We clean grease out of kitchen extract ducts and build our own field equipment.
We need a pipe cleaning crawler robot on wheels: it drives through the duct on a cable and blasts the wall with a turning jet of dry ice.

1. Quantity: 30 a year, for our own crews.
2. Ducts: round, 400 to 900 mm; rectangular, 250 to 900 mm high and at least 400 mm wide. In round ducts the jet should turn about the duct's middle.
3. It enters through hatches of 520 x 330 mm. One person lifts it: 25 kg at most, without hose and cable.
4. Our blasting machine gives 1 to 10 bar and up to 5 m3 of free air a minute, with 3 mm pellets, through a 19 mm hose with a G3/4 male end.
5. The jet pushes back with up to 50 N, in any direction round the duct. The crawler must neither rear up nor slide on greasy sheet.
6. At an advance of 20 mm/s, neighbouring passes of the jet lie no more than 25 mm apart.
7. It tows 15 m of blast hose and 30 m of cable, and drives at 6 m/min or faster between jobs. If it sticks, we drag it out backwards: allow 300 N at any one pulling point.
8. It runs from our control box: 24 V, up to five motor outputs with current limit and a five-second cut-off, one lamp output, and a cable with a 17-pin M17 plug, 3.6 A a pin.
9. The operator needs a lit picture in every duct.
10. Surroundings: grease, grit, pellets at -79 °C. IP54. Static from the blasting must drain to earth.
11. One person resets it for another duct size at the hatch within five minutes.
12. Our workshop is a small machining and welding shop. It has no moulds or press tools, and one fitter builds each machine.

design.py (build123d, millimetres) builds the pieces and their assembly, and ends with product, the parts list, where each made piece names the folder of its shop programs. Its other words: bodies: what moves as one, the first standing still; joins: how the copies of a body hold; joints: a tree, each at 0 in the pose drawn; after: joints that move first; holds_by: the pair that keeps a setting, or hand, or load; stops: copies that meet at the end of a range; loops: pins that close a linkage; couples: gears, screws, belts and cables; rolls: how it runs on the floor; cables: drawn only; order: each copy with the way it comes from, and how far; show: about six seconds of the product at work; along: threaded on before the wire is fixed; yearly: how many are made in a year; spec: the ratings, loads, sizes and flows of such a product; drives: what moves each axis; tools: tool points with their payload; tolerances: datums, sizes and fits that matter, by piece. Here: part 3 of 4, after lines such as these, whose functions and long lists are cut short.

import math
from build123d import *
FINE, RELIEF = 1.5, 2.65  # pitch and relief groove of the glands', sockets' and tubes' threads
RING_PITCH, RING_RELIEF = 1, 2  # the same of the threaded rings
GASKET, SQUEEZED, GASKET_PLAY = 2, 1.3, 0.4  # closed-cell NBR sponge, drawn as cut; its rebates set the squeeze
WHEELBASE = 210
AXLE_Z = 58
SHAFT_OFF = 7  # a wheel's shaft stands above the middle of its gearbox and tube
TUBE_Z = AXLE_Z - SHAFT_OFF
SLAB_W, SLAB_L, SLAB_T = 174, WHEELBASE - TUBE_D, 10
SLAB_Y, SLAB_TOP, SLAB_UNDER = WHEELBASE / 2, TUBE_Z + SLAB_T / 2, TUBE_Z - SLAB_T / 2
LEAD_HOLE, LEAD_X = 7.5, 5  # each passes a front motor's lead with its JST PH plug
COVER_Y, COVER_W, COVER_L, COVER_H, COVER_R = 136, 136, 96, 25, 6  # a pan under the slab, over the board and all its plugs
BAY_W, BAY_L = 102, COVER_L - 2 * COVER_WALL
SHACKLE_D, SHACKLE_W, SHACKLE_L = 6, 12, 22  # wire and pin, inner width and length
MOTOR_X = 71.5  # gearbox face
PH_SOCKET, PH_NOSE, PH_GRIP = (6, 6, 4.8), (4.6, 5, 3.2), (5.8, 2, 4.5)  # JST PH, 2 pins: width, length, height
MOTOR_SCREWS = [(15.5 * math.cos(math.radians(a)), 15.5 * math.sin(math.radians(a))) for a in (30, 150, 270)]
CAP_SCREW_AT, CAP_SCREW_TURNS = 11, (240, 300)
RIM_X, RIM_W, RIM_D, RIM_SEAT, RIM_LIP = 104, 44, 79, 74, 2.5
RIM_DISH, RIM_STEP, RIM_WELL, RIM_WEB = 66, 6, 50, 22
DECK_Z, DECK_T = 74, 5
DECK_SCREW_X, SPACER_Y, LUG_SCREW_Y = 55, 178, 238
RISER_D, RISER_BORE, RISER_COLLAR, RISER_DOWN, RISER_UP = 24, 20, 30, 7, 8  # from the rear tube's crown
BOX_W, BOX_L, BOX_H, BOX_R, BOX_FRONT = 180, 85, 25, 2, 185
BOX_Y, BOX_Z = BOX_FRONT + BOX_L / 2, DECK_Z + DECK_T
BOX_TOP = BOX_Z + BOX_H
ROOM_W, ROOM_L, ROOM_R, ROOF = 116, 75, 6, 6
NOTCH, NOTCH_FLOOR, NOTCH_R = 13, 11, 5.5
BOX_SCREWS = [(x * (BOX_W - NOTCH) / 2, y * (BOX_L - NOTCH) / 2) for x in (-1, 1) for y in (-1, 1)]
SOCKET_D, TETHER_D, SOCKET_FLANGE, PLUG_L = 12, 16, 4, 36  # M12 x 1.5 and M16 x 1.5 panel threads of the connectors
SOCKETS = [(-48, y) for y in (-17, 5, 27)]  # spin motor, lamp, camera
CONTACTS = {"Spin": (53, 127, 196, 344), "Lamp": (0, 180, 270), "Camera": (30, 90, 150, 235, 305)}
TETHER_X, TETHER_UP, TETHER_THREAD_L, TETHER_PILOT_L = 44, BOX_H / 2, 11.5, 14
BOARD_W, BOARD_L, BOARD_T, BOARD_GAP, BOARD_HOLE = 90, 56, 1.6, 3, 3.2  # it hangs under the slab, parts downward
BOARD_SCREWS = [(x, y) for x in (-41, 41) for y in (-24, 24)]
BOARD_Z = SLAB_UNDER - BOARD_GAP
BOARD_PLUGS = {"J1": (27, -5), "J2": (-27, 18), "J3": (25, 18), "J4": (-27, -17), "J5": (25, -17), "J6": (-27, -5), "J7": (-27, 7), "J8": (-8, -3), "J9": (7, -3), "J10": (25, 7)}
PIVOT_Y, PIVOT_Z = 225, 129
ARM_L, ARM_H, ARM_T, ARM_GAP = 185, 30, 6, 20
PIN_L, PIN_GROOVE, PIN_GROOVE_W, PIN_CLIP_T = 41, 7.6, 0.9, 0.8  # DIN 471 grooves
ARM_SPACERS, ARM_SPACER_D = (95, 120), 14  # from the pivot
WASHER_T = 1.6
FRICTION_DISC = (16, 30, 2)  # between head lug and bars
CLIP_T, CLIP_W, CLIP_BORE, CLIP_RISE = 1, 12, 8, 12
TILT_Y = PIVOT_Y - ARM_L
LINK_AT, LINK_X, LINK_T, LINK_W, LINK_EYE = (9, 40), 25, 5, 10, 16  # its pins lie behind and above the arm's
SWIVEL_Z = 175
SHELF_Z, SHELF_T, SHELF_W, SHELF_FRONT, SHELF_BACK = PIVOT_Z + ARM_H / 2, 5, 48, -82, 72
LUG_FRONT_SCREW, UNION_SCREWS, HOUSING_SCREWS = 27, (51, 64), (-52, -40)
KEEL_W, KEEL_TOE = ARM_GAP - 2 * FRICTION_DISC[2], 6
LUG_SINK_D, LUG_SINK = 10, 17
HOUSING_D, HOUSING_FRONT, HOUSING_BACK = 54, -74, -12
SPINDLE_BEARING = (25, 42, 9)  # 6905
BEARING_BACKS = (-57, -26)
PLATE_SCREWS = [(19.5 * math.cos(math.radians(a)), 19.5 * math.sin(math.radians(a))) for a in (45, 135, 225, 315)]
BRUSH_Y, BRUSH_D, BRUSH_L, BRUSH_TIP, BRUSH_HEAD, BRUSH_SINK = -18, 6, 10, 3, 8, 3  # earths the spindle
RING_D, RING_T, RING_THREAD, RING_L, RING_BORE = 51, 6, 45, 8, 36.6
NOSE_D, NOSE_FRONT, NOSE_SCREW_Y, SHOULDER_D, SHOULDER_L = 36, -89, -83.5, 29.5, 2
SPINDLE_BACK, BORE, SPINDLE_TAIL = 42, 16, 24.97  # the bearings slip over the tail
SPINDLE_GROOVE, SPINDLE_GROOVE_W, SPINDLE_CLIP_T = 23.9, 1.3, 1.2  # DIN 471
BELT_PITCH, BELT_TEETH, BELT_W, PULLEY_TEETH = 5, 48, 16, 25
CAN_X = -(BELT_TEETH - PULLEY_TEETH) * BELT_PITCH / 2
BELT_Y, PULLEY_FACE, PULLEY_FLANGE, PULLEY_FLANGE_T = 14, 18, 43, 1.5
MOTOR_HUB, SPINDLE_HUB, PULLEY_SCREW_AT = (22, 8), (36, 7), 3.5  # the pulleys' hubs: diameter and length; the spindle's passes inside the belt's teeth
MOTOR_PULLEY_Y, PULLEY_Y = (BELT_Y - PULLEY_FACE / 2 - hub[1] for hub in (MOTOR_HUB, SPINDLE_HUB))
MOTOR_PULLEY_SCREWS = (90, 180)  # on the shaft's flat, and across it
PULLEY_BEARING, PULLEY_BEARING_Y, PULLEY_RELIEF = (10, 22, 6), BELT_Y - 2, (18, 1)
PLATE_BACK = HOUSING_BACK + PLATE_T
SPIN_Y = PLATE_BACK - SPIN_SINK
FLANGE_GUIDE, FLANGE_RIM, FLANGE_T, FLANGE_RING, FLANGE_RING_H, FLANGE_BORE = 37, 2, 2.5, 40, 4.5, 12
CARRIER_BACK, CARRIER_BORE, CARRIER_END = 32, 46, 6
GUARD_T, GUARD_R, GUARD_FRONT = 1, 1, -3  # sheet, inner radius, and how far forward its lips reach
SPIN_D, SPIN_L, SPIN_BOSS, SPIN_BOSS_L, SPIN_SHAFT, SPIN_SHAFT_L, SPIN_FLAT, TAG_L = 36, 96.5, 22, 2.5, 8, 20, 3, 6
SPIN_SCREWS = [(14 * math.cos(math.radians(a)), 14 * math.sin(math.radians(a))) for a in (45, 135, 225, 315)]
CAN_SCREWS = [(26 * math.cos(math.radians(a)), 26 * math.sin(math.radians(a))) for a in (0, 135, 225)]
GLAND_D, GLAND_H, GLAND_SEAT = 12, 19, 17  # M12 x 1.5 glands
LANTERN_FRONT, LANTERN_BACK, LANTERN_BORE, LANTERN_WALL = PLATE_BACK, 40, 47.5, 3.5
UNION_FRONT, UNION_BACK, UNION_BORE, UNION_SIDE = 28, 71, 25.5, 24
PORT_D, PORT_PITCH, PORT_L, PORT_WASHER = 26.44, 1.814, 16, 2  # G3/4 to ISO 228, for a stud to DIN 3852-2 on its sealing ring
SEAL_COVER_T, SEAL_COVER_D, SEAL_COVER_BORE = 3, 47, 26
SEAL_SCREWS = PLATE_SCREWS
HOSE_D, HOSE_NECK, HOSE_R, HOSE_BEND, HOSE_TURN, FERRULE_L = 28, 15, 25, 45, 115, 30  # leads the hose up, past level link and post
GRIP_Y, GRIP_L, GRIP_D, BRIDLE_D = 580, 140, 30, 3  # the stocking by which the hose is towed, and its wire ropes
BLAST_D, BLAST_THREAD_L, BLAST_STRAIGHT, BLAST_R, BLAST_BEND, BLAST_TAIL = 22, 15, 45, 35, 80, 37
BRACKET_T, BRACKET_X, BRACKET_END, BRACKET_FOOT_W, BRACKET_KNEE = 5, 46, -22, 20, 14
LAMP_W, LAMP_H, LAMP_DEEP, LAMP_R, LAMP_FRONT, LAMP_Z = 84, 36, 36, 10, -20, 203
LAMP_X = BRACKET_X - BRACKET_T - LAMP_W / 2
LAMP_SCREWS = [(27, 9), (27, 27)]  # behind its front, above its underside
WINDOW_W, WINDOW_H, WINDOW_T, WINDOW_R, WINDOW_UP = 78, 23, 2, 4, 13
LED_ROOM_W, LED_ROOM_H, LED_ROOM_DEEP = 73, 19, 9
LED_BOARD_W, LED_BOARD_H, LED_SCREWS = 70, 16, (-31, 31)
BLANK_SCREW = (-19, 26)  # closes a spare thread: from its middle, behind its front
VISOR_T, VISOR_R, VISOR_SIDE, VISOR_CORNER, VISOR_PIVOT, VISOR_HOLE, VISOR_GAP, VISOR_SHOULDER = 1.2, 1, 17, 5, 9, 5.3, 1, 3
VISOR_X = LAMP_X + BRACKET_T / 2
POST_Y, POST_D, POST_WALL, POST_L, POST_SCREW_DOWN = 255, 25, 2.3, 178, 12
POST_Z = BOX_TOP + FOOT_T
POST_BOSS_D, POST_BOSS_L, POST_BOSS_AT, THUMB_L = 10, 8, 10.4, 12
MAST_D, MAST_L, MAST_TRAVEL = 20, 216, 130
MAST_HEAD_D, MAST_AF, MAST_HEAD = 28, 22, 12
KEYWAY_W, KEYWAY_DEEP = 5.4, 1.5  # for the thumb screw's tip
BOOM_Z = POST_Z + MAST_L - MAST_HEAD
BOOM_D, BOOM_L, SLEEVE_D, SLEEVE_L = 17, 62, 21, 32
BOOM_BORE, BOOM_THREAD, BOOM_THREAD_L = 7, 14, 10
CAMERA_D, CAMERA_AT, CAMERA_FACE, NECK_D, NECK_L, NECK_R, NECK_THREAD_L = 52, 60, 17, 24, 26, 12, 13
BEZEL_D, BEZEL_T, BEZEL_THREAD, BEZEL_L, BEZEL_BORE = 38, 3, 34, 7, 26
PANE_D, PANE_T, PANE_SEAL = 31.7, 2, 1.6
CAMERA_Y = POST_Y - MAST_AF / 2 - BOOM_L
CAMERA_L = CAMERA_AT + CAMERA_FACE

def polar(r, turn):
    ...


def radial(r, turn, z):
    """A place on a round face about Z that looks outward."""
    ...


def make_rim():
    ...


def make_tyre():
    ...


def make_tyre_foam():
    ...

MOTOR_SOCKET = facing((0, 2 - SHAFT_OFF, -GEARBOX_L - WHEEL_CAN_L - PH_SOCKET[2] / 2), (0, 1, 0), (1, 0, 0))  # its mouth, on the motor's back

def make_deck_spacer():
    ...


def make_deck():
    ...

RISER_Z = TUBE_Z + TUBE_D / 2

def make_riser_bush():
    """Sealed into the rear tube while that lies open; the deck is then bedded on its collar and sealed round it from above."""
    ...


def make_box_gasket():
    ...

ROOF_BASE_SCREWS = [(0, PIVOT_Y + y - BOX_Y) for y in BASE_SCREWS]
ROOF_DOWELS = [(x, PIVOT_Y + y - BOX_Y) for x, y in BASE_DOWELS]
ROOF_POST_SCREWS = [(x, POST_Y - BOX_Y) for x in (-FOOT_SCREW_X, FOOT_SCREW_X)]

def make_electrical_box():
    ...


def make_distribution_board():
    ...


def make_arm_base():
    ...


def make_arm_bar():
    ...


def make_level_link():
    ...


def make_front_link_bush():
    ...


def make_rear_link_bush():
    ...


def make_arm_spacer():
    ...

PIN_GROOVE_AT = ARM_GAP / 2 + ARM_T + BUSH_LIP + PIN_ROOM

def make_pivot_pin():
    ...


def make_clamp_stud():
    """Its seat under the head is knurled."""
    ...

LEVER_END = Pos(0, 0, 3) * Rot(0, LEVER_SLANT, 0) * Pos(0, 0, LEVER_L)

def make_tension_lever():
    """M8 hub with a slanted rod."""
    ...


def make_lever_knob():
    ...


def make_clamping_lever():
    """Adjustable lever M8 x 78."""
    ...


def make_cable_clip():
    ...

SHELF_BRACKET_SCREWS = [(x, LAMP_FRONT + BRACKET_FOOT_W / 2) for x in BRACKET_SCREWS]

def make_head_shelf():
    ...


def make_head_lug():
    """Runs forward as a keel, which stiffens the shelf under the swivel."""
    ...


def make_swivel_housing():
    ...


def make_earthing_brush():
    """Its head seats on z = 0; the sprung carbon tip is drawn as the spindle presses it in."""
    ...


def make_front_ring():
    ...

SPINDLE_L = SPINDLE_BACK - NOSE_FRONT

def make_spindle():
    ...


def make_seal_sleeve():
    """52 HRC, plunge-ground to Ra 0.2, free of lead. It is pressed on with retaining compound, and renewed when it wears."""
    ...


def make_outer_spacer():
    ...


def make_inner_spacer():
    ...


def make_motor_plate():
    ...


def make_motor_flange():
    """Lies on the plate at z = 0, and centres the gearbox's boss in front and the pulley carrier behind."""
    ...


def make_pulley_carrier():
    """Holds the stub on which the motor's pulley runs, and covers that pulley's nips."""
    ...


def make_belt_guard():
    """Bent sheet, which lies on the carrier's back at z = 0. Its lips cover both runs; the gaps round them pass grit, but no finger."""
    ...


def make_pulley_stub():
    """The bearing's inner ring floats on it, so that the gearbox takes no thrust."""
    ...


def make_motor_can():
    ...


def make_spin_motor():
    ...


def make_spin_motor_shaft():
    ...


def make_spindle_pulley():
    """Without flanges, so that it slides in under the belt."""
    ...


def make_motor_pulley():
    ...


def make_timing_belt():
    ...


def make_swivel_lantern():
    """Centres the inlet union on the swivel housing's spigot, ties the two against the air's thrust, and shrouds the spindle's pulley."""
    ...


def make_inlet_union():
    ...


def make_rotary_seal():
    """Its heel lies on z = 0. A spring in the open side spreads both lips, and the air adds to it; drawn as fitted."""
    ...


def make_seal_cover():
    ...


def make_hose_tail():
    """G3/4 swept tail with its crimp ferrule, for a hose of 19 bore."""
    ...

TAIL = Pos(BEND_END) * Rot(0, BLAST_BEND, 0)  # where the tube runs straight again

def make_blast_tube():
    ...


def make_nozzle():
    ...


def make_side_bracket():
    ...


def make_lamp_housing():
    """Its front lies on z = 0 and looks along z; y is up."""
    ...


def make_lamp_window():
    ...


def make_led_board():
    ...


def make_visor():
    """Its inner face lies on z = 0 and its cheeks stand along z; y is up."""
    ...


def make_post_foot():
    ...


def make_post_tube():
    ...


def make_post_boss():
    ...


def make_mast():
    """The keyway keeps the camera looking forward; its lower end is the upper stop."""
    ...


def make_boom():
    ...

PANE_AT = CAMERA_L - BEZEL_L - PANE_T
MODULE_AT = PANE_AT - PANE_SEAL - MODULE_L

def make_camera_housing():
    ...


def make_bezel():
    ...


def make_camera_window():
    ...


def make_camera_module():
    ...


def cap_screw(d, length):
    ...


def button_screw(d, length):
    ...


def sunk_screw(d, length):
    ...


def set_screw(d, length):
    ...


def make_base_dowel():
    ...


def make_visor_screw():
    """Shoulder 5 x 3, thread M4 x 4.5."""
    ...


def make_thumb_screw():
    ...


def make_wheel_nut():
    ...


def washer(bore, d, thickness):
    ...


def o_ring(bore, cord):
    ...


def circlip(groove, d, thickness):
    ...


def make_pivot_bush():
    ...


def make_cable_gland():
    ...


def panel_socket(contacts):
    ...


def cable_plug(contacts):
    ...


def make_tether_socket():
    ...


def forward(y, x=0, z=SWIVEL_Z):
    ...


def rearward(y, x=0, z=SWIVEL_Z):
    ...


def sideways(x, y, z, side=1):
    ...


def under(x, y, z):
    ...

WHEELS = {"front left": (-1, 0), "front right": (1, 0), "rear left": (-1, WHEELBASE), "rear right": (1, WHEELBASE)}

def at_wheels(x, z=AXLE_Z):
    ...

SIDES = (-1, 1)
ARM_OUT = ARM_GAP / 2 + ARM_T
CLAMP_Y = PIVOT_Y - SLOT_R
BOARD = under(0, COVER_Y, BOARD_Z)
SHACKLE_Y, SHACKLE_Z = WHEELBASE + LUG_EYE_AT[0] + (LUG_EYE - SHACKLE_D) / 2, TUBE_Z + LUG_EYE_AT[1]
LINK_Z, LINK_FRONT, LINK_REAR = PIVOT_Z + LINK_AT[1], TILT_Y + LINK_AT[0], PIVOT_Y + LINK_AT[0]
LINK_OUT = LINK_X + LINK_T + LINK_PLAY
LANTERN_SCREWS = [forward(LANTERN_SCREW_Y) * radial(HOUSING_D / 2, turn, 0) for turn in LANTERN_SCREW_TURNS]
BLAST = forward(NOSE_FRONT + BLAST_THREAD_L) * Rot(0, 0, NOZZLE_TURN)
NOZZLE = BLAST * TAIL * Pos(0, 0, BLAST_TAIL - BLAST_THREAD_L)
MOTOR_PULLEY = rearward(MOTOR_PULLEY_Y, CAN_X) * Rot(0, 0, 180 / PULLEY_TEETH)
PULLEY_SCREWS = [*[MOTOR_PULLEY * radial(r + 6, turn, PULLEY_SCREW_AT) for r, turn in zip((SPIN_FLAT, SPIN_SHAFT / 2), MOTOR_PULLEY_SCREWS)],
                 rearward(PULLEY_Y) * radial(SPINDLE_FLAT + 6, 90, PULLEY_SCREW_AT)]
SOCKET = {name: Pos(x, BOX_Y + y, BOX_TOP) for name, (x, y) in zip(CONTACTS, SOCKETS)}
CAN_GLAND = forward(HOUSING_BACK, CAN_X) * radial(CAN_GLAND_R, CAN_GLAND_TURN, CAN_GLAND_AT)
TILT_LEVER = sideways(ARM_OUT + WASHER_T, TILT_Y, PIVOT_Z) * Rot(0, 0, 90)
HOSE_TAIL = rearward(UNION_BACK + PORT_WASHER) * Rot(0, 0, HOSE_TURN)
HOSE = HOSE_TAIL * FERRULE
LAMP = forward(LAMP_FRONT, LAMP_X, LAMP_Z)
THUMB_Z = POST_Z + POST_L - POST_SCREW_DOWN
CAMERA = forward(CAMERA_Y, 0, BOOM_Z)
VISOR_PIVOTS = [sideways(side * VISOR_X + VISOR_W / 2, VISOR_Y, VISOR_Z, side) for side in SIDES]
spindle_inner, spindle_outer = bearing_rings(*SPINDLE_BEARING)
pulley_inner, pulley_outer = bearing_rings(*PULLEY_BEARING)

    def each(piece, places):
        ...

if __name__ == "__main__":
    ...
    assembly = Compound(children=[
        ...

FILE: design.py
        *each(make_rim(), at_wheels(RIM_X)),  # Rim
        *each(make_tyre_foam(), at_wheels(RIM_X)),  # Tyre foam
        *each(make_tyre(), at_wheels(RIM_X)),  # Tyre
        *each(washer(8.4, 16, WASHER_T), at_wheels(RIM_X + RIM_WEB)),  # Wheel washer
        *each(make_wheel_nut(), at_wheels(RIM_X + RIM_WEB + WASHER_T)),  # Wheel nut
        *each(make_deck_spacer(), [Pos(side * DECK_SCREW_X, SPACER_Y, SLAB_TOP) for side in SIDES]),  # Deck spacer
        Pos(0, BOX_Y, DECK_Z) * make_deck(),  # Deck-1
        *each(sunk_screw(5, 30), [Pos(side * DECK_SCREW_X, SPACER_Y, DECK_Z + DECK_T) for side in SIDES]),  # Front deck screw
        *each(sunk_screw(5, 12), [Pos(side * DECK_SCREW_X, LUG_SCREW_Y, DECK_Z + DECK_T) for side in SIDES]),  # Rear deck screw
        Pos(0, WHEELBASE, RISER_Z) * make_riser_bush(),  # Riser bush-1
        *each(washer(3.2, 6, BOARD_GAP), [BOARD * Pos(x, y, -BOARD_GAP) for x, y in BOARD_SCREWS]),  # Board spacer
        BOARD * make_distribution_board(),  # Distribution board-1
        *each(button_screw(3, 8), [BOARD * Pos(x, y, BOARD_T) for x, y in BOARD_SCREWS]),  # Board screw
        Pos(0, BOX_Y, BOX_Z + SQUEEZED - GASKET) * make_box_gasket(),  # Box gasket-1
        Pos(0, BOX_Y, BOX_Z) * make_electrical_box(),  # Electrical box-1
        *each(button_screw(5, 16), [Pos(x, BOX_Y + y, BOX_Z + NOTCH_FLOOR) for x, y in BOX_SCREWS]),  # Box screw
        SOCKET["Spin"] * panel_socket(CONTACTS["Spin"]),  # Spin panel socket-1
        SOCKET["Spin"] * Pos(0, 0, SOCKET_FLANGE) * cable_plug(CONTACTS["Spin"]),  # Spin cable plug-1
        SOCKET["Lamp"] * panel_socket(CONTACTS["Lamp"]),  # Lamp panel socket-1
        SOCKET["Lamp"] * Pos(0, 0, SOCKET_FLANGE) * cable_plug(CONTACTS["Lamp"]),  # Lamp cable plug-1
        SOCKET["Camera"] * panel_socket(CONTACTS["Camera"]),  # Camera panel socket-1
        SOCKET["Camera"] * Pos(0, 0, SOCKET_FLANGE) * cable_plug(CONTACTS["Camera"]),  # Camera cable plug-1
        rearward(BOX_FRONT + BOX_L, TETHER_X, BOX_Z + TETHER_UP) * make_tether_socket(),  # Tether socket-1
        *each(make_base_dowel(), [Pos(x, BOX_Y + y, BOX_TOP - ROOF) for x, y in ROOF_DOWELS]),  # Base dowel
        sideways(-ARM_GAP / 2, PIVOT_Y, PIVOT_Z) * make_arm_base(),  # Arm base-1
        *each(sunk_screw(6, 16), [under(x, BOX_Y + y, BOX_TOP - ROOF) for x, y in ROOF_BASE_SCREWS]),  # Base screw
        sideways(0, PIVOT_Y, PIVOT_Z) * make_pivot_pin(),  # Pivot pin-1
        *each(circlip(PIN_GROOVE, 12, PIN_CLIP_T), [sideways(PIN_GROOVE_AT + 0.05, PIVOT_Y, PIVOT_Z, side) for side in SIDES]),  # Pivot circlip
        *each(make_arm_bar(), [sideways(x, PIVOT_Y, PIVOT_Z) for x in (-ARM_OUT, ARM_GAP / 2)]),  # Arm bar
        *each(make_pivot_bush(), [sideways(ARM_OUT, PIVOT_Y, PIVOT_Z, side) for side in SIDES]),  # Pivot bush
        *each(make_arm_spacer(), [sideways(-ARM_GAP / 2, PIVOT_Y - y, PIVOT_Z) for y in ARM_SPACERS]),  # Arm spacer
        *each(make_cable_clip(), [sideways(ARM_OUT, PIVOT_Y - y, PIVOT_Z, -1) for y in ARM_SPACERS]),  # Cable clip
        *each(button_screw(5, 12), [sideways(x, PIVOT_Y - y, PIVOT_Z, side) for side, x in ((-1, ARM_OUT + CLIP_T), (1, ARM_OUT)) for y in ARM_SPACERS]),  # Arm screw
        *each(make_clamp_stud(), [sideways(-ARM_OUT, CLAMP_Y, PIVOT_Z, -1), sideways(-ARM_OUT, TILT_Y, PIVOT_Z)]),  # Clamp stud
        *each(washer(8.4, 16, WASHER_T), [sideways(ARM_OUT, CLAMP_Y, PIVOT_Z, -1), sideways(ARM_OUT, TILT_Y, PIVOT_Z)]),  # Clamp washer
        sideways(ARM_OUT + WASHER_T, CLAMP_Y, PIVOT_Z, -1) * make_clamping_lever(),  # Lift lever-1
        TILT_LEVER * make_tension_lever(),  # Tilt lever-1
        TILT_LEVER * LEVER_END * make_lever_knob(),  # Tilt lever knob-1
        sideways(LINK_X, LINK_REAR, LINK_Z) * make_level_link(),  # Level link-1
        sideways(UNION_SIDE, LINK_FRONT, LINK_Z) * make_front_link_bush(),  # Front link bush-1
        sideways(ARM_GAP / 2, LINK_REAR, LINK_Z) * make_rear_link_bush(),  # Rear link bush-1
        *each(washer(6.4, 12, WASHER_T), [sideways(LINK_OUT, y, LINK_Z) for y in (LINK_FRONT, LINK_REAR)]),  # Link washer
        sideways(LINK_OUT + WASHER_T, LINK_FRONT, LINK_Z) * button_screw(6, 16),  # Front link screw-1
        sideways(LINK_OUT + WASHER_T, LINK_REAR, LINK_Z) * button_screw(6, 35),  # Rear link screw-1
        sideways(-KEEL_W / 2, TILT_Y, PIVOT_Z) * make_head_lug(),  # Head lug-1
        *each(washer(*FRICTION_DISC), [sideways(KEEL_W / 2, TILT_Y, PIVOT_Z, side) for side in SIDES]),  # Friction disc
        *each(sunk_screw(5, 16), [under(0, y, SHELF_Z - KEEL_TOE) for y in HOUSING_SCREWS]),  # Housing screw
        Pos(0, 0, SHELF_Z) * make_head_shelf(),  # Head shelf-1
        under(0, LUG_FRONT_SCREW, SHELF_Z - ARM_H + LUG_SINK) * cap_screw(5, 18),  # Lug screw-1
        *each(cap_screw(5, 25), [under(0, y, SHELF_Z - ARM_H + LUG_SINK) for y in UNION_SCREWS]),  # Union screw
        *each(sunk_screw(5, 10), [under(x, y, SHELF_Z) for x, y in SHELF_BRACKET_SCREWS]),  # Shelf screw
        forward(HOUSING_BACK) * make_swivel_housing(),  # Swivel housing-1
        Pos(0, BRUSH_Y, SWIVEL_Z + HOUSING_D / 2 - BRUSH_SINK) * make_earthing_brush(),  # Earthing brush-1
        forward(HOUSING_FRONT) * make_front_ring(),  # Front ring-1
        forward(SPINDLE_BACK) * make_spindle(),  # Spindle-1
        forward(SPINDLE_BACK) * make_seal_sleeve(),  # Seal sleeve-1
        *each(spindle_outer, [forward(y) for y in BEARING_BACKS]),  # Spindle bearing outer ring
        *each(spindle_inner, [forward(y) for y in BEARING_BACKS]),  # Spindle bearing inner ring
        rearward(BEARING_BACKS[0]) * make_outer_spacer(),  # Outer spacer-1

        rearward(BEARING_BACKS[0]) * make_inner_spacer(),  # Inner spacer-1
        rearward(BEARING_BACKS[1]) * circlip(SPINDLE_GROOVE, 29.5, SPINDLE_CLIP_T),  # Spindle circlip-1
        forward(HOUSING_BACK) * make_motor_plate(),  # Motor plate-1
        forward(LANTERN_BACK) * make_swivel_lantern(),  # Swivel lantern-1
        *each(sunk_screw(3, 16), [rearward(LANTERN_FRONT + LANTERN_WALL, x, SWIVEL_Z + z) for x, z in PLATE_SCREWS]),  # Plate screw
        *each(sunk_screw(3, 8), LANTERN_SCREWS),  # Lantern screw
        rearward(SPIN_Y, CAN_X) * make_spin_motor(),  # Spin motor-1
        rearward(SPIN_Y, CAN_X) * Rot(0, 0, 180 / PULLEY_TEETH) * make_spin_motor_shaft(),  # Spin motor shaft-1
        forward(PLATE_BACK, CAN_X) * make_motor_flange(),  # Motor flange-1
        *each(sunk_screw(3, 10), [rearward(PLATE_BACK + FLANGE_T, CAN_X + x, SWIVEL_Z + z) for x, z in SPIN_SCREWS]),  # Spin motor screw
        forward(CARRIER_BACK, CAN_X) * make_pulley_carrier(),  # Pulley carrier-1
        forward(CARRIER_BACK, CAN_X) * make_pulley_stub(),  # Pulley stub-1
        forward(CARRIER_BACK, CAN_X) * make_belt_guard(),  # Belt guard-1
        rearward(PULLEY_BEARING_Y, CAN_X) * pulley_outer,  # Pulley bearing outer ring-1
        rearward(PULLEY_BEARING_Y, CAN_X) * pulley_inner,  # Pulley bearing inner ring-1
        *each(cap_screw(3, 50), [rearward(CARRIER_BACK + GUARD_T, CAN_X + x, SWIVEL_Z + z) for x, z in CAN_SCREWS]),  # Can screw
        forward(HOUSING_BACK, CAN_X) * make_motor_can(),  # Motor can-1
        MOTOR_PULLEY * make_motor_pulley(),  # Motor pulley-1
        rearward(PULLEY_Y) * make_spindle_pulley(),  # Spindle pulley-1
        *each(set_screw(5, 6), PULLEY_SCREWS),  # Pulley screw
        forward(BELT_Y, CAN_X) * make_timing_belt(),  # Timing belt-1
        forward(UNION_BACK) * make_inlet_union(),  # Inlet union-1
        forward(UNION_FRONT) * make_rotary_seal(),  # Rotary seal-1
        forward(UNION_FRONT) * make_seal_cover(),  # Seal cover-1
        *each(sunk_screw(3, 8), [forward(UNION_FRONT - SEAL_COVER_T, x, SWIVEL_Z + z) for x, z in SEAL_SCREWS]),  # Seal cover screw
        rearward(UNION_BACK) * washer(27, 32, PORT_WASHER),  # Port washer-1
        HOSE_TAIL * make_hose_tail(),  # Hose tail-1
        BLAST * make_blast_tube(),  # Blast tube-1
        forward(NOSE_SCREW_Y) * radial(BLAST_D / 2 + 6, 270, 0) * set_screw(4, 6),  # Tube screw-1
        NOZZLE * make_nozzle(),  # Nozzle-1
        Pos(0, LAMP_FRONT, SHELF_Z + SHELF_T) * make_side_bracket(),  # Side bracket-1
        LAMP * make_lamp_housing(),  # Lamp housing-1
        *each(sunk_screw(4, 12), [sideways(BRACKET_X, LAMP_FRONT + back, LAMP_Z + up) for back, up in LAMP_SCREWS]),  # Lamp screw
        Pos(LAMP_X + BLANK_SCREW[0], LAMP_FRONT + BLANK_SCREW[1], LAMP_Z + LAMP_H) * cap_screw(3, 6),  # Blanking screw-1
        LAMP * Pos(0, WINDOW_UP, -LED_ROOM_DEEP) * make_led_board(),  # LED board-1
        *each(button_screw(3, 8), [LAMP * Pos(x, WINDOW_UP, BOARD_T - LED_ROOM_DEEP) for x in LED_SCREWS]),  # LED board screw
        LAMP * Pos(0, WINDOW_UP, -WINDOW_T - 0.5) * make_lamp_window(),  # Lamp window-1
        rearward(LAMP_FRONT, VISOR_X, LAMP_Z) * make_visor(),  # Visor-1
        *each(washer(5.3, 10, VISOR_GAP), [p * Pos(0, 0, -VISOR_GAP) for p in VISOR_PIVOTS]),  # Visor washer
        *each(washer(5.3, 10, 0.5), [p * Pos(0, 0, VISOR_T) for p in VISOR_PIVOTS]),  # Visor wave washer
        *each(make_visor_screw(), [p * Pos(0, 0, VISOR_SHOULDER - VISOR_GAP) for p in VISOR_PIVOTS]),  # Visor screw
        *each(make_cable_gland(), [CAN_GLAND, rearward(LAMP_FRONT + LAMP_DEEP, LAMP_X, LAMP_Z + WINDOW_UP), rearward(POST_Y + MAST_AF / 2, 0, BOOM_Z)]),  # Cable gland
        Pos(0, POST_Y, BOX_TOP) * make_post_foot(),  # Post foot-1
        Pos(0, POST_Y, POST_Z) * make_post_tube(),  # Post tube-1
        rearward(POST_Y + POST_BOSS_AT, 0, THUMB_Z) * make_post_boss(),  # Post boss-1
        *each(washer(5.3, 10, 1), [Pos(x, BOX_Y + y, POST_Z) for x, y in ROOF_POST_SCREWS]),  # Post washer
        *each(cap_screw(5, 16), [Pos(x, BOX_Y + y, POST_Z + 1) for x, y in ROOF_POST_SCREWS]),  # Post screw
        rearward(POST_Y + MAST_D / 2 - KEYWAY_DEEP + THUMB_L, 0, THUMB_Z) * make_thumb_screw(),  # Thumb screw-1
        Pos(0, POST_Y, POST_Z) * make_mast(),  # Mast-1
        forward(POST_Y - MAST_AF / 2, 0, BOOM_Z) * make_boom(),  # Boom-1
        CAMERA * make_camera_housing(),  # Camera housing-1
        CAMERA * Pos(0, 0, MODULE_AT) * make_camera_module(),  # Camera module-1
        CAMERA * Pos(0, 0, PANE_AT - PANE_SEAL / 2) * o_ring(28, 2),  # Window O-ring-1
        CAMERA * Pos(0, 0, PANE_AT) * make_camera_window(),  # Camera window-1
        CAMERA * Pos(0, 0, CAMERA_L) * make_bezel(),  # Bezel-1
    ])


# ---- The product
STEEL, STAINLESS, ALUMINIUM = "mild steel S235", "stainless steel 303", "aluminium 6061-T6"
GREY, BLACK, WHITE = "#45484b paint", "#1e1f21 paint", "#ecebe4 paint"
LEFT, RIGHT, FRONT, REAR, ABOVE, BELOW = (-1, 0, 0), (1, 0, 0), (0, -1, 0), (0, 1, 0), (0, 0, 1), (0, 0, -1)


def copies(piece, first, last=None):
    return [f"{piece}-{k}" for k in range(first, (last or first) + 1)]


def ones(*pieces):
    return [f"{piece}-1" for piece in pieces]


def thread(male, d, pitch, start, end):
    return {"male": male, "d": d, "pitch": pitch, "from": list(start), "to": list(end)}


def axial(male, d, pitch, start, end):
    return thread(male, d, pitch, (0, 0, start), (0, 0, end))


def made(material, finish, *threads):
    return {"material": material, "finish": finish, **({"threads": list(threads)} if threads else {})}


def bought(name, material=None, finish=None, grams=None, *threads):
    words = {"bought": name, "material": material, "finish": finish, "grams": grams, "threads": list(threads)}
    return {word: value for word, value in words.items() if value}


def put(names, way=None, travel=30):
    return {"put": [names] if isinstance(names, str) else names, **({"from": list(way), "travel": travel} if way else {})}


def group(name, *steps):
    return {"group": name, "steps": list(steps)}


def z_of(place):
    return tuple(place.z_axis.direction)


def cable(d, finish, *points):
    return {"d": d, "finish": finish, "through": [[body, list(at), list(way)] for body, at, way in points]}


def on_board(plug):
    return tuple((BOARD * Pos(*BOARD_PLUGS[plug], BOARD_T)).position), ABOVE


WHEEL_MOTOR = "spur gear motor 37 mm, offset D shaft, JST PH socket, 24 V, 270:1, 20 rpm, 1 N m at 0.3 A (2.5 N m at 0.75 A peak)"
SPIN_MOTOR = "planetary gear motor 36 mm, 24 V, 100:1, 60 rpm, 3 N m, 1 A (2.7 A peak)"
WHEEL_BEARING_NAME = "double-row angular contact ball bearing 3800-2RS, 10 x 19 x 7"
SPINDLE_BEARING_NAME = "ball bearing 6905-2RS, 25 x 42 x 9, stainless, low-temperature grease"
PULLEY_BEARING_NAME = "ball bearing 6900-2RS, 10 x 22 x 6, stainless, low-temperature grease"
CODINGS = {"Spin": "M8 A-coded, 4 pins", "Lamp": "M8 A-coded, 3 pins", "Camera": "M8 B-coded, 5 pins"}
TYRE_NAME = "studded model-car tyre 116 x 44 for a 74 rim, with foam insert"
tail_end = (TAIL * Pos(0, 0, BLAST_TAIL)).position

MADE = {
    "Chassis slab": made(STEEL, GREY), "Front axle tube": made(STEEL, GREY), "Rear axle tube": made(STEEL, GREY), "Deck lug": made(STEEL, GREY),
    "Counterweight": made(STEEL, GREY), "Bottom cover": made(ALUMINIUM, GREY), "Bottom gasket": made("foam", "black rubber"),
    "End cap": made(ALUMINIUM, "dark grey anodised aluminium"), "Bearing sleeve": made(ALUMINIUM, "aluminium"), "Hub": made(STAINLESS, "stainless steel"),
    "Rim": made(STEEL, "zinc steel"),  # steel wheels give grip and a low centre of mass
    "Deck spacer": made(STEEL, GREY), "Deck": made(STEEL, GREY), "Riser bush": made("PVC", "grey plastic"),
    "Distribution board": made("FR4", "green"), "Box gasket": made("foam", "black rubber"), "Electrical box": made(ALUMINIUM, GREY),
    "Arm base": made(STEEL, GREY), "Pivot pin": made(STAINLESS, "stainless steel"), "Arm bar": made(STEEL, GREY),
    "Arm spacer": made(STAINLESS, "stainless steel"), "Clamp stud": made("alloy steel 42CrMo4", "zinc steel"),
    "Level link": made(STEEL, GREY), "Front link bush": made("brass C360", "brass"), "Rear link bush": made("brass C360", "brass"),
    "Head lug": made(STEEL, GREY), "Head shelf": made(STEEL, "#6c6f72 paint"),
    "Swivel housing": made(STEEL, GREY, axial(False, RING_THREAD, RING_PITCH, HOUSING_BACK - HOUSING_FRONT, HOUSING_BACK - HOUSING_FRONT - RING_L)),
    "Front ring": made(STAINLESS, "#5a544d steel", axial(True, RING_THREAD, RING_PITCH, -RING_L, -RING_RELIEF)),
    "Spindle": made(STAINLESS, "#66696c steel", axial(False, BLAST_D, FINE, SPINDLE_L, SPINDLE_L - BLAST_THREAD_L)),
    "Seal sleeve": made("stainless steel 420", "stainless steel"),
    "Outer spacer": made("stainless steel 304", "stainless steel"), "Inner spacer": made("stainless steel 304", "stainless steel"),
    "Motor plate": made(STEEL, GREY), "Motor can": made(STEEL, BLACK), "Swivel lantern": made(STEEL, GREY),
    "Motor flange": made(STAINLESS, "stainless steel"), "Pulley carrier": made(STEEL, BLACK), "Belt guard": made("steel DC01", BLACK), "Pulley stub": made(STAINLESS, "stainless steel"),
    "Inlet union": made(STAINLESS, GREY), "Seal cover": made("stainless steel 304", "stainless steel"),
    "Blast tube": made("stainless steel 304", WHITE, axial(True, BLAST_D, FINE, 0, BLAST_THREAD_L),
                       thread(True, BLAST_D, FINE, tail_end, (TAIL * Pos(0, 0, BLAST_TAIL - BLAST_THREAD_L)).position)),
    "Nozzle": made(ALUMINIUM, WHITE, axial(False, BLAST_D, FINE, 0, BLAST_THREAD_L)),
    "Side bracket": made(STEEL, GREY), "Lamp housing": made(ALUMINIUM, BLACK), "LED board": made("FR4", "white"),
    "Lamp window": made("PC", "clear"), "Visor": made("steel DC01", "#333537 paint"),
    "Post foot": made(STEEL, BLACK), "Post tube": made(STEEL, BLACK), "Post boss": made(STEEL, BLACK),
    "Mast": made(STAINLESS, "stainless steel", thread(False, BOOM_THREAD, FINE, (0, -MAST_AF / 2, MAST_L - MAST_HEAD), (0, BOOM_THREAD_L - MAST_AF / 2, MAST_L - MAST_HEAD))),
    "Boom": made(STAINLESS, "stainless steel", axial(True, BOOM_THREAD, FINE, -BOOM_THREAD_L, -RELIEF), axial(True, BOOM_THREAD, FINE, BOOM_L + BOOM_THREAD_L, BOOM_L + RELIEF)),
    "Camera housing": made(ALUMINIUM, GREY, axial(False, BOOM_THREAD, FINE, 0, NECK_THREAD_L), axial(False, BEZEL_THREAD, RING_PITCH, CAMERA_L, CAMERA_L - BEZEL_L)),
    "Camera window": made("PC", "clear"), "Bezel": made("brass C360", "brass", axial(True, BEZEL_THREAD, RING_PITCH, -BEZEL_L, -RING_RELIEF)),
}
SCREWS = {
    "Counterweight screw": "ISO4762 M4x12", "Cover screw": "ISO7380 M4x10", "Cap screw": "ISO10642 M3x8", "Wheel motor screw": "ISO7380 M3x22", "Hub screw": "ISO4026 M4x4",
    "Wheel washer": "ISO7089 M8", "Wheel nut": "ISO7040 M8", "Front deck screw": "ISO10642 M5x30", "Rear deck screw": "ISO10642 M5x12",
    "Board screw": "ISO7380 M3x8", "Box screw": "ISO7380 M5x16", "Base screw": "ISO10642 M6x16", "Base dowel": "ISO2338 4x12", "Arm screw": "ISO7380 M5x12",
    "Clamp washer": "ISO7089 M8", "Lug screw": "ISO4762 M5x18", "Union screw": "ISO4762 M5x25", "Shelf screw": "ISO10642 M5x10", "Housing screw": "ISO10642 M5x16",
    "Link washer": "ISO7089 M6", "Front link screw": "ISO7380 M6x16", "Rear link screw": "ISO7380 M6x35", "Lantern screw": "ISO10642 M3x8",
    "Plate screw": "ISO10642 M3x16", "Spin motor screw": "ISO10642 M3x10", "Can screw": "ISO4762 M3x50",
    "Pulley screw": "ISO4026 M5x6", "Seal cover screw": "ISO10642 M3x8", "Tube screw": "ISO4026 M4x6", "Lamp screw": "ISO10642 M4x12",
    "Blanking screw": "ISO4762 M3x6", "LED board screw": "ISO7380 M3x8", "Visor wave washer": "DIN137 M5", "Post screw": "ISO4762 M5x16", "Post washer": "ISO7089 M5",
}
RINGS = {"Sealing washer": "NYLON M3", "Visor washer": "NYLON M5", "Cap O-ring": "ORING 35.5x1", "Window O-ring": "ORING 28x2"}
UNITS = {
    "Wheel motor": bought(WHEEL_MOTOR, "steel", "zinc steel", 195, *[thread(False, 3, 0.5, (x, y - SHAFT_OFF, 0), (x, y - SHAFT_OFF, -3)) for x, y in MOTOR_SCREWS]),
    "Wheel motor shaft": bought(WHEEL_MOTOR, "steel", "steel", 7),
    "Wheel bearing outer ring": bought(WHEEL_BEARING_NAME, "bearing steel 100Cr6", "steel", 5),
    "Wheel bearing inner ring": bought(WHEEL_BEARING_NAME, "bearing steel 100Cr6", "steel", 3),
    "Wheel seal": bought("narrow rotary shaft seal G 12 x 19 x 3, nbr", "rubber NBR", "black rubber", 1.3),
    "Friction disc": bought("friction disc 30 x 16 x 2, moulded lining, friction 0.35", "phenolic laminate", "brown plastic", 2),
    "Tyre": bought(TYRE_NAME, "rubber", "#2c2d2f rubber", 85), "Tyre foam": bought(TYRE_NAME, "foam", "grey foam", 12),
    "Lead sleeve": {**bought("soft silicone sleeving 7.4 x 5, cut to 77", "silicone", "black rubber", 2), "flexible": True},
    "Slot sleeve": {**bought("braided polyester sleeving 20 x 0.25, cut to 15", "PET", "black plastic", 0.3), "flexible": True},
    "Motor plug": bought("crimp plug JST PHR-2, 2 pins, keyed, 100 V, 2 A", "PA6", "white plastic", 0.1),
    "Hub circlip": {**bought("stainless retaining ring for a 10 shaft, 1 thick", "stainless spring steel 301", "stainless steel", 0.3), "flexible": True},
    "Shackle": bought("D shackle 6, stainless, 250 kg", "stainless steel 316", "stainless steel", 20, axial(False, SHACKLE_D, 1, -SHACKLE_W / 2, -SHACKLE_W / 2 - SHACKLE_D)),
    "Shackle pin": bought("screw pin M6 of a D shackle, stainless", "stainless steel 316", "stainless steel", 8, axial(True, SHACKLE_D, 1, -SHACKLE_W - SHACKLE_D + 1, -SHACKLE_W - 2 * SHACKLE_D)),
    "Earthing brush": bought("shaft earthing brush, threaded holder M6 x 10, silver-graphite tip 3, sprung with 3 N over 2 of travel", "brass", "brass", 2.5, axial(True, BRUSH_D, 1, 0, -BRUSH_L)),
    "Board spacer": bought("spacer sleeve 3.2 x 6 x 3, nylon", "PA6", "white plastic", 0.1),
    **{f"{name} panel socket": bought(f"potted panel socket {coding}, with leads, 30 V, 3 A, IP67 mated or open, M12 x 1.5 panel thread", "brass", "nickel", 10,
                                      axial(True, SOCKET_D, FINE, 0, -9), axial(False, 8, 1, SOCKET_FLANGE, -3)) for name, coding in CODINGS.items()},
    **{f"{name} cable plug": bought(f"sealed cable plug {coding}, straight, 30 V, 3 A, IP67", "PA6", "black plastic", 10, axial(True, 8, 1, 0, -6.5)) for name, coding in CODINGS.items()},
    "Tether socket": bought("circular connector M17, 17 pins, panel, front mount, 60 V, 3.6 A, IP67", "brass", "nickel", 30, axial(True, TETHER_D, FINE, 0, -9)),
    "Pivot circlip": {**bought("stainless retaining ring for an 8 shaft, 0.8 thick", "stainless spring steel 301", "stainless steel", 0.2), "flexible": True},
    "Pivot bush": bought("flanged plain bush 8 x 10 x 5.5, flange 15, plastic", "PA6", "grey plastic", 0.4),
    "Cable clip": bought("P-clip 8 x 12, stainless, rubber-lined", "stainless steel 304", "stainless steel", 5),
    "Lift lever": bought("tapped clamping lever M8, lever 78 mm, zinc", "zinc", "black paint", 101, axial(False, 8, 1.25, 0, 15)),
    "Tilt lever": bought("tension lever M8 with ball knob, stainless", "stainless steel 303", "stainless steel", 46, axial(False, 8, 1.25, 0, 12)),
    "Tilt lever knob": bought("tension lever M8 with ball knob, stainless", "bakelite", "black plastic", 1),
    "Spindle bearing outer ring": bought(SPINDLE_BEARING_NAME, "stainless steel 420", "stainless steel", 28),
    "Spindle bearing inner ring": bought(SPINDLE_BEARING_NAME, "stainless steel 420", "stainless steel", 14),
    "Spindle circlip": {**bought("stainless retaining ring for a 25 shaft, 1.2 thick", "stainless spring steel 301", "stainless steel", 1.8), "flexible": True},
    "Pulley bearing outer ring": bought(PULLEY_BEARING_NAME, "stainless steel 420", "stainless steel", 6),
    "Pulley bearing inner ring": bought(PULLEY_BEARING_NAME, "stainless steel 420", "stainless steel", 3),
    "Spin motor": bought(SPIN_MOTOR, "steel", "zinc steel", 397, *[thread(False, 3, 0.5, (x, y, 0), (x, y, -7)) for x, y in SPIN_SCREWS]),
    "Spin motor shaft": bought(SPIN_MOTOR, "steel", "steel", 11),
    "Motor pulley": bought("timing pulley T5, 25 teeth, 16 mm belt, zinc-plated steel, stepped bore 8 and 22 N7, two set screws", "steel C45", "zinc steel", 160,
                           *[thread(False, 5, 0.8, *[(*polar(d / 2, turn), PULLEY_SCREW_AT) for d in (SPIN_SHAFT, MOTOR_HUB[0])]) for turn in MOTOR_PULLEY_SCREWS]),
    "Spindle pulley": bought("timing pulley T5, 25 teeth, 16 mm belt, no flanges, bore 25", ALUMINIUM, "aluminium", 40, thread(False, 5, 0.8, *[(0, d / 2, PULLEY_SCREW_AT) for d in (SPINDLE_BEARING[0], SPINDLE_HUB[0])])),
    "Timing belt": {**bought("timing belt T5, 16 wide, endless, 240 long, 48 teeth, polyurethane", "TPU", "#8a4a22 rubber", 10), "flexible": True},
    "Rotary seal": bought("flanged spring-energised rotary seal 25 x 30 x 3.6, flange 34 x 1, carbon-filled PTFE, 150 bar, -100 C", "PTFE", "black plastic", 2),
    "Port washer": bought("flat sealing ring DIN 7603 27 x 32 x 2, copper", "copper", "copper", 4),
    "Hose tail": bought("swept hose tail G3/4, 45 degrees, male swivel, with crimp ferrule, hose 19 mm, stainless", "stainless steel 316", "stainless steel", 165, axial(True, PORT_D, PORT_PITCH, -PORT_PITCH, -PORT_L)),
    "Visor screw": bought("shoulder screw 5 x 3, M4 x 4.5, stainless", "stainless steel 303", "dark steel", 2.5, axial(True, 4, 0.7, -3, -7.5)),
    "Cable gland": bought("brass cable gland M12 x 1.5, cable 3 to 6.5 mm, IP68", "brass", "nickel", 15, axial(True, GLAND_D, FINE, 0, -6)),
    "Thumb screw": bought("knurled thumb screw DIN 653 M5 x 12, stainless", "stainless steel 303", "stainless steel", 12, axial(True, 5, 0.8, 0, -THUMB_L)),
    "Camera module": bought("black-and-white camera module 26 mm with LED ring, 12 V, 2 W, composite video", "ABS", "black plastic", 18),
}


def drive_steps(k, side):
    out, inward = (side, 0, 0), (-side, 0, 0)
    one = lambda *pieces: [f"{piece}-{k}" for piece in pieces]
    return [
        group(f"drive {k}", put(one("End cap")), put(one("Wheel bearing outer ring", "Wheel bearing inner ring"), inward), put(one("Wheel seal"), out),
              {"put": one("Cap O-ring"), "in_place": "opened"}, put(one("Hub"), out), put(one("Hub circlip"), inward), put(one("Bearing sleeve"), inward),
              put(one("Wheel motor", "Wheel motor shaft"), inward),
              put(copies("Sealing washer", 3 * k - 2, 3 * k), out), put(copies("Wheel motor screw", 3 * k - 2, 3 * k), out), put(one("Hub screw"), ABOVE, 10),
              put(one("Motor plug"), ABOVE, 15)),  # its lead already lies in the tube, and reaches out of its end
        put(f"@drive {k}", out, 90),
        *[put(f"Cap screw-{2 * k - 1 + n}", z_of(at_wheels(0)[k - 1] * radial(1, turn, 0)), 12) for n, turn in enumerate(CAP_SCREW_TURNS)]]


def wheel_steps(k, side):
    out = (side, 0, 0)
    return [group(f"wheel {k}", put(f"Rim-{k}"), put([f"Tyre-{k}", f"Tyre foam-{k}"], out, 50)),
            put(f"@wheel {k}", out, 45), put(f"Wheel washer-{k}", out), put(f"Wheel nut-{k}", out)]


ORDER = [
    put("Chassis slab-1"), put("Front axle tube-1", FRONT), put("Rear axle tube-1", REAR), put(copies("Deck lug", 1, 2), REAR),
    {"put": copies("Lead sleeve", 1, 2) + ["Slot sleeve-1"], "in_place": "threaded"},  # from the wells; the front ones sit on their leads, behind the plugs
    put("Riser bush-1", ABOVE),
    put(copies("Deck spacer", 1, 2), ABOVE), put("Deck-1", ABOVE), put(copies("Front deck screw", 1, 2), ABOVE, 40), put(copies("Rear deck screw", 1, 2), ABOVE),
    group("base", put("Arm base-1"), put("Pivot pin-1", RIGHT, 40)),
    group("box", put("Electrical box-1"), put([f"{name} panel socket-1" for name in CONTACTS], ABOVE), put("Tether socket-1", REAR),
          put("@base", ABOVE), put(copies("Base screw", 1, 3), BELOW, 40), put(copies("Base dowel", 1, 2), BELOW, 40), put("Box gasket-1", BELOW)),
    put("@box", ABOVE), put(copies("Box screw", 1, 4), ABOVE, 40),  # the sockets' leads go down the riser and through the slot while the tube's ends are open
    *[step for k, (side, y) in enumerate(WHEELS.values(), 1) for step in drive_steps(k, side)],
    put(copies("Board spacer", 1, 4), BELOW), put("Distribution board-1", BELOW), put(copies("Board screw", 1, 4), BELOW),  # all ten leads are plugged in from below
    group("pan", put("Bottom cover-1"), put("Bottom gasket-1", ABOVE)), put("@pan", BELOW), put(copies("Cover screw", 1, 6), BELOW),
    put("Counterweight-1", BELOW), put(copies("Counterweight screw", 1, 4), BELOW),
    put(copies("Shackle", 1, 2), REAR), put("Shackle pin-1", LEFT), put("Shackle pin-2", RIGHT),
    group("left bar", put("Arm bar-1"), put("Pivot bush-1", LEFT), put("Clamp stud-2", LEFT, 50), put(copies("Arm spacer", 1, 2), RIGHT),
          put(copies("Cable clip", 1, 2), LEFT), put(copies("Arm screw", 1, 2), LEFT)),
    put("@left bar", LEFT, 15), put("Pivot circlip-1", LEFT, 10),
    group("spindle", put("Spindle-1"), put("Seal sleeve-1", REAR, 25), put(ones("Spindle bearing outer ring", "Spindle bearing inner ring"), REAR, 115), put("Inner spacer-1", REAR, 105),
          put("Outer spacer-1", REAR, 105), put(["Spindle bearing outer ring-2", "Spindle bearing inner ring-2"], REAR, 85), put("Spindle circlip-1", REAR, 75)),
    group("motor pulley", put("Motor pulley-1"), put(ones("Pulley bearing outer ring", "Pulley bearing inner ring"), REAR),
          *[put(f"Pulley screw-{k}", z_of(place), 25) for k, place in enumerate(PULLEY_SCREWS[:2], 1)]),  # tightened on the shaft; the key passes behind the flange's ring
    group("spin drive", put("Motor flange-1"), put(ones("Spin motor", "Spin motor shaft"), FRONT), put(copies("Spin motor screw", 1, 4), REAR), put("@motor pulley", REAR)),
    group("carrier", put("Pulley carrier-1"), put("Pulley stub-1", REAR)),
    group("can", put("Motor can-1"), put("Cable gland-1", z_of(CAN_GLAND), 12)),
    group("union", put("Inlet union-1"), put("Rotary seal-1", FRONT), put("Seal cover-1", FRONT), put(copies("Seal cover screw", 1, 4), FRONT),
          put("Port washer-1", REAR), put("Hose tail-1", REAR)),
    group("swivel", put("Swivel housing-1"), put("@spindle", FRONT, 125), put("Front ring-1", FRONT), put("Earthing brush-1", ABOVE, 20),
          put("Motor plate-1", REAR, 60), put("Swivel lantern-1", REAR, 55), put(copies("Plate screw", 1, 4), REAR, 65),
          put("@spin drive", REAR, 115),
          {"put": ["Timing belt-1"], "in_place": "threaded"},  # over the bare spindle, out through the lantern's window and, still slack, over the motor pulley's flange
          put("Spindle pulley-1", REAR, 55), put("Pulley screw-3", ABOVE, 25),  # hub first under the belt, with the drive slid inward
          put("@carrier", REAR, 45), put("@can", FRONT, 110),
          put("@union", REAR),
          *[put(f"Lantern screw-{k}", z_of(place), 12) for k, place in enumerate(LANTERN_SCREWS, 1)],
          put("Belt guard-1", REAR, 45), put(copies("Can screw", 1, 3), REAR, 60),  # the carrier is drawn outward to tension the belt
          put("Blast tube-1", FRONT), put("Tube screw-1", BELOW, 15), put("Nozzle-1", z_of(NOZZLE))),
    group("lamp", put("Lamp housing-1"), put("Cable gland-2", REAR), put("LED board-1", FRONT), put(copies("LED board screw", 1, 2), FRONT),
          put("Lamp window-1", FRONT), put("Blanking screw-1", ABOVE)),
    group("head", put("Head shelf-1"), put("Side bracket-1", ABOVE), put(copies("Shelf screw", 1, 2), BELOW), put("Head lug-1", BELOW), put("Lug screw-1", BELOW),
          put("Friction disc-1", LEFT), put("Friction disc-2", RIGHT), put("@swivel", ABOVE, 100), put(copies("Housing screw", 1, 2), BELOW), put(copies("Union screw", 1, 2), BELOW, 40),
          put("@lamp", ABOVE, 45), put(copies("Lamp screw", 1, 2), RIGHT), put("Visor washer-1", LEFT), put("Visor washer-2", RIGHT), put("Visor-1", ABOVE, 45),
          put("Visor wave washer-1", LEFT), put("Visor wave washer-2", RIGHT), put("Visor screw-1", LEFT), put("Visor screw-2", RIGHT)),
    put("@head", RIGHT, 45),
    group("right bar", put("Arm bar-2"), put("Pivot bush-2", RIGHT), put("Clamp stud-1", RIGHT, 50)),
    put("@right bar", RIGHT, 50), put("Pivot circlip-2", RIGHT, 10), put(copies("Arm screw", 3, 4), RIGHT),
    put(ones("Front link bush", "Rear link bush"), RIGHT, 12), put("Level link-1", RIGHT, 12), put(copies("Link washer", 1, 2), RIGHT, 12),
    put(ones("Front link screw", "Rear link screw"), RIGHT, 40),
    put("Clamp washer-1", LEFT, 15), put("Lift lever-1", LEFT, 12), put("Clamp washer-2", RIGHT, 15), put(ones("Tilt lever", "Tilt lever knob"), RIGHT, 15),
    group("post", put("Post foot-1"), put("Post tube-1", ABOVE), put("Post boss-1", REAR)),
    put("@post", REAR), put(copies("Post washer", 1, 2), ABOVE), put(copies("Post screw", 1, 2), ABOVE),
    group("camera", put("Camera housing-1"), put("Boom-1", REAR), put("Mast-1", REAR), put("Cable gland-3", REAR),  # the module goes in last, so that it can be set upright
          put("Camera module-1", FRONT, 40), put("Window O-ring-1", FRONT), put("Camera window-1", FRONT), put("Bezel-1", FRONT)),
    put("@camera", ABOVE, 190), put("Thumb screw-1", REAR), put([f"{name} cable plug-1" for name in CONTACTS], ABOVE),
    *[step for k, (side, y) in enumerate(WHEELS.values(), 1) for step in wheel_steps(k, side)],
]

# Supply: the control box outside the duct holds the 24 V transformer, five motor drivers, the dimmer and the latching stop button, which
# cuts all five drivers and the blast trigger. Each driver limits its motor to the peak current, which the gears bear, and cuts it off after
# five seconds there; the polyfuses back it up. The tether's 17 pins (3.6 A each) reach J1, J9 and J10 of the board:
#   4 wheel motors   24 V, 0.3 A, 0.75 A peak each  8 pins, J1, polyfuses 0.5 A (trip 1), J2 to J5, twin leads with a plug at each end
#   spin motor       24 V, 1 A, 2.7 A peak          2 pins, J10, polyfuse 1.1 A (trip 2.2), J6, 4-pin socket, two pins a pole, cable along the arm to the can's gland
#   lamp             24 V, 0.12 A, dimmed           2 pins, J9, polyfuse 0.2 A, J7, 3-pin socket, cable along the arm to the LED board
#   camera           24 V in, 12 V 0.17 A from U1   2 pins and 2 for video, J9, polyfuse 0.3 A, J8, 5-pin socket, cable through mast and boom
#   earth            1 pin, J9, to the slab by a board screw
# Nozzle, tube and spindle shed their static through bare threads and the earthing brush to the swivel, and on by the blast hose's earth wire.
# There are no brakes or encoders: shorted windings and the gearing hold the robot.
MOTOR_PLUG_X, MOTOR_PLUG_Z = MOTOR_X + MOTOR_SOCKET.position.Z, AXLE_Z + MOTOR_SOCKET.position.Y + PH_GRIP[1]
CLIP_X, CLIP_Z = -ARM_OUT - CLIP_T - CLIP_BORE / 2, PIVOT_Z + CLIP_RISE
PLUG_TOP = BOX_TOP + SOCKET_FLANGE + PLUG_L
WIRE, SHEATH, ROPE = "#b02a20 plastic", "black rubber", "stainless steel"
# Across the slot, the leads lie in the order of these plugs
SLOT_X = {plug: 3.2 * (k - 3.5) for k, plug in enumerate(("J4", "J6", "J7", "J8", "J9", "J10", "J1", "J5"))}


def in_chassis(d, points):
    return cable(d, WIRE, *[("chassis", at, way) for at, way in points])


def into_pan(x, end, plug):
    """From the slab's front (end -1) or rear end (1) through a well, round the board's edge and up into a plug."""
    (to_x, to_y, _), _ = on_board(plug)
    wall, drop = COVER_Y + end * BAY_L / 2, COVER_Y + end * (BAY_L / 2 - 8)
    return [((x, SLAB_Y + end * SLAB_L / 2, TUBE_Z), (0, -end, 0)), ((x, wall + end, TUBE_Z), (0, -end, 0)), ((x, drop, BOARD_Z - 3), BELOW),
            (((x + to_x) / 2, (drop + to_y) / 2, BOARD_Z - 16), (to_x - x, to_y - drop, 0)), on_board(plug)]


def wheel_lead(name, plug):
    """One turn of slack lies between the motors, so that a drive can be drawn out of its tube and unplugged."""
    side, y = WHEELS[name]
    inward = 1 if y == 0 else -1
    x = side * LEAD_X if y == 0 else SLOT_X[plug]
    # from the tube's middle: outward, toward the slab and up; and the way
    coil = [((MOTOR_PLUG_X, 0, MOTOR_PLUG_Z - TUBE_Z), ABOVE), ((MOTOR_PLUG_X, 6.5, 11.5), REAR), ((MOTOR_PLUG_X - 1, 13.5, 2), BELOW), ((9, 0, -14.5), FRONT),
            ((7.5, -13, -6), ABOVE), ((7, -5, 1), REAR)]
    return in_chassis(2.4, [((side * at[0], y + inward * at[1], TUBE_Z + at[2]), (0, inward * way[1], way[2])) for at, way in coil] + into_pan(x, -inward, plug))


def socket_lead(d, plug, *in_box):
    x = SLOT_X[plug]
    return in_chassis(d, [*in_box, ((x, WHEELBASE, RISER_Z + RISER_UP), BELOW), ((x, WHEELBASE, RISER_Z - RISER_DOWN), BELOW), *into_pan(x, 1, plug)])


def in_clips(up):
    return [("arm", (CLIP_X, PIVOT_Y - y - edge, CLIP_Z + up), FRONT) for y in ARM_SPACERS for edge in (-CLIP_W / 2, CLIP_W / 2)]


def from_plug(k):
    return "chassis", (SOCKETS[k][0], BOX_Y + SOCKETS[k][1], PLUG_TOP), ABOVE


def at_gland(body, place, z):
    return body, tuple((place * Pos(0, 0, z)).position), tuple(-v for v in z_of(place))


LAMP_GLAND = rearward(LAMP_FRONT + LAMP_DEEP, LAMP_X, LAMP_Z + WINDOW_UP)
MAST_GLAND = rearward(POST_Y + MAST_AF / 2, 0, BOOM_Z)
TETHER_Z = BOX_Z + TETHER_UP

BOW_Y = SHACKLE_Y + SHACKLE_L + 1.5 * SHACKLE_D
CABLES = [
    *[wheel_lead(name, f"J{k}") for k, name in enumerate(WHEELS, 2)],
    *[socket_lead(2.4, plug, ((x + 4, BOX_Y + y, BOX_TOP - 11), RIGHT)) for (x, y), plug in zip(SOCKETS, ("J6", "J7"))],
    socket_lead(2.4, "J8", ((SOCKETS[2][0], BOX_Y + SOCKETS[2][1] - 4, BOX_TOP - 11), FRONT), ((-28, 236, BOX_TOP - 16), (1, -0.5, 0))),
    *[socket_lead(3, plug, ((TETHER_X + x, BOX_FRONT + BOX_L - 13, TETHER_Z), FRONT), ((28 + x, 232 - 2 * x, TETHER_Z + 1), (-1, -0.7, 0))) for x, plug in ((-3.2, "J9"), (0, "J10"), (3.2, "J1"))],
    cable(4, SHEATH, from_plug(0), ("arm", (-32, 164, 157), (0.6, -0.8, -0.7)), *in_clips(-2),
          ("head", (-30, 45, 126), FRONT), ("head", (-17, -15, 136), (0.15, -1, 0)), ("head", (0, -45, 135.3), (0.75, -0.65, 0)),
          ("head", (12.5, -66, 131.5), (0, -0.9, -0.45)), ("head", (2, -83, 125.5), (-0.75, -0.65, 0)), at_gland("head", CAN_GLAND, GLAND_H), at_gland("head", CAN_GLAND, 0)),
    cable(1.6, WIRE, at_gland("head", CAN_GLAND, 0), ("head", (CAN_X + 15.2, -103, SWIVEL_Z - 13.7), FRONT), ("head", (CAN_X + 12, SPIN_Y - SPIN_L - 3, SWIVEL_Z - 1.5), (-0.3, 0, 1))),
    # The lamp's cable has 200 from clip to gland, and needs 175 with the arm up
    cable(4, SHEATH, from_plug(1), ("arm", (-32, 182, 171), (0.5, -0.8, -0.2)), *in_clips(2),
          ("head", (-44, 54, 136), (-1, -0.6, 0)), ("head", (-66, 48, 164), ABOVE), ("head", (-38, 60, 212), (1, 0.35, 0.6)), at_gland("head", LAMP_GLAND, GLAND_H),
          at_gland("head", LAMP_GLAND, LED_ROOM_DEEP - LAMP_DEEP)),
    cable(4, SHEATH, from_plug(2), ("chassis", (-60, 271, 166), (-0.5, 1, 0)), ("chassis", (-70, 290, 134), BELOW), ("chassis", (-72, 310, 100), REAR), ("chassis", (-66, 330, 150), ABOVE),
          ("chassis", (-13, 304, 240), (0.3, -0.1, 1)),
          ("mast", (0, 304, BOOM_Z - 22), ABOVE), at_gland("mast", MAST_GLAND, GLAND_H), at_gland("mast", MAST_GLAND, CAMERA_Y - MODULE_AT - POST_Y - MAST_AF / 2)),
    # The blast hose, 19 bore, is towed from the two shackles by a stocking grip with two rope tails. From there to the head it stands in a slack
    # bow, long enough for the whole lift. It is drawn only as far as the grip; the tether ends at its socket
    cable(HOSE_D, "#3f6f80 rubber", *[("head", tuple((HOSE * Pos(0, 0, z)).position), z_of(HOSE)) for z in (3, FERRULE_L)],
          ("head", (34, 185, 225), (0.2, 1, 0.1)), ("chassis", (12, 430, 195), (-0.2, 1, -0.8)), *[("chassis", (0, y, GRIP_D / 2), REAR) for y in (GRIP_Y, GRIP_Y + GRIP_L + 20)]),
    cable(GRIP_D, ROPE, *[("chassis", (0, y, GRIP_D / 2), REAR) for y in (GRIP_Y, GRIP_Y + GRIP_L)]),
    *[cable(BRIDLE_D, ROPE, *[("chassis", at, (side * (GRIP_D / 2 - DECK_SCREW_X), GRIP_Y - BOW_Y, GRIP_D / 2 - SHACKLE_Z))
                              for at in ((side * DECK_SCREW_X, BOW_Y, SHACKLE_Z), (side * GRIP_D / 2, GRIP_Y, GRIP_D / 2))]) for side in SIDES],
]

product = {
    "name": "Dry ice duct cleaning crawler",
    "yearly": 30,
    "pieces": {**{name: {"folder": name.lower().replace(" ", "_"), **words} for name, words in MADE.items()},
               **{name: bought(size, finish="stainless steel") for name, size in SCREWS.items()}, **{name: bought(size) for name, size in RINGS.items()}, **UNITS},
    "bodies": {
        "chassis": ["Chassis slab-1"],
        **{f"{name} wheel": [f"{piece}-{k}" for piece in ("Wheel motor shaft", "Wheel bearing inner ring", "Hub", "Hub circlip", "Hub screw", "Rim", "Tyre foam", "Tyre", "Wheel washer", "Wheel nut")]
           for k, name in enumerate(WHEELS, 1)},
        "arm": [copy for piece in ("Arm bar", "Pivot bush", "Arm spacer", "Cable clip", "Clamp stud", "Clamp washer") for copy in copies(piece, 1, 2)]
        + copies("Arm screw", 1, 4) + ones("Lift lever", "Tilt lever", "Tilt lever knob"),
        "link": ["Level link-1"],
        "head": ones("Head lug", "Head shelf", "Lug screw", "Swivel housing", "Front ring", "Outer spacer", "Motor plate", "Spin motor", "Motor can", "Timing belt", "Inlet union",
                     "Rotary seal", "Seal cover", "Port washer", "Hose tail", "Side bracket", "Lamp housing", "Blanking screw", "LED board", "Lamp window",
                     "Swivel lantern", "Motor flange", "Pulley carrier", "Belt guard", "Pulley stub", "Pulley bearing inner ring", "Earthing brush", "Front link bush", "Link washer", "Front link screw")
        + [copy for piece in ("Friction disc", "Shelf screw", "Housing screw", "Union screw", "Spindle bearing outer ring", "Lamp screw", "LED board screw", "Visor washer", "Visor wave washer", "Visor screw", "Cable gland")
           for copy in copies(piece, 1, 2)] + copies("Lantern screw", 1, 3) + copies("Can screw", 1, 3)
        + [copy for piece in ("Plate screw", "Spin motor screw", "Seal cover screw") for copy in copies(piece, 1, 4)],
        "nozzle": ones("Spindle", "Seal sleeve", "Inner spacer", "Spindle circlip", "Spindle pulley", "Blast tube", "Tube screw", "Nozzle") + copies("Spindle bearing inner ring", 1, 2) + ["Pulley screw-3"],
        "spin rotor": ones("Spin motor shaft", "Motor pulley", "Pulley bearing outer ring") + copies("Pulley screw", 1, 2),
        "visor": ["Visor-1"],
        "mast": ones("Mast", "Boom", "Camera housing", "Camera module", "Window O-ring", "Camera window", "Bezel") + ["Cable gland-3"],
    },
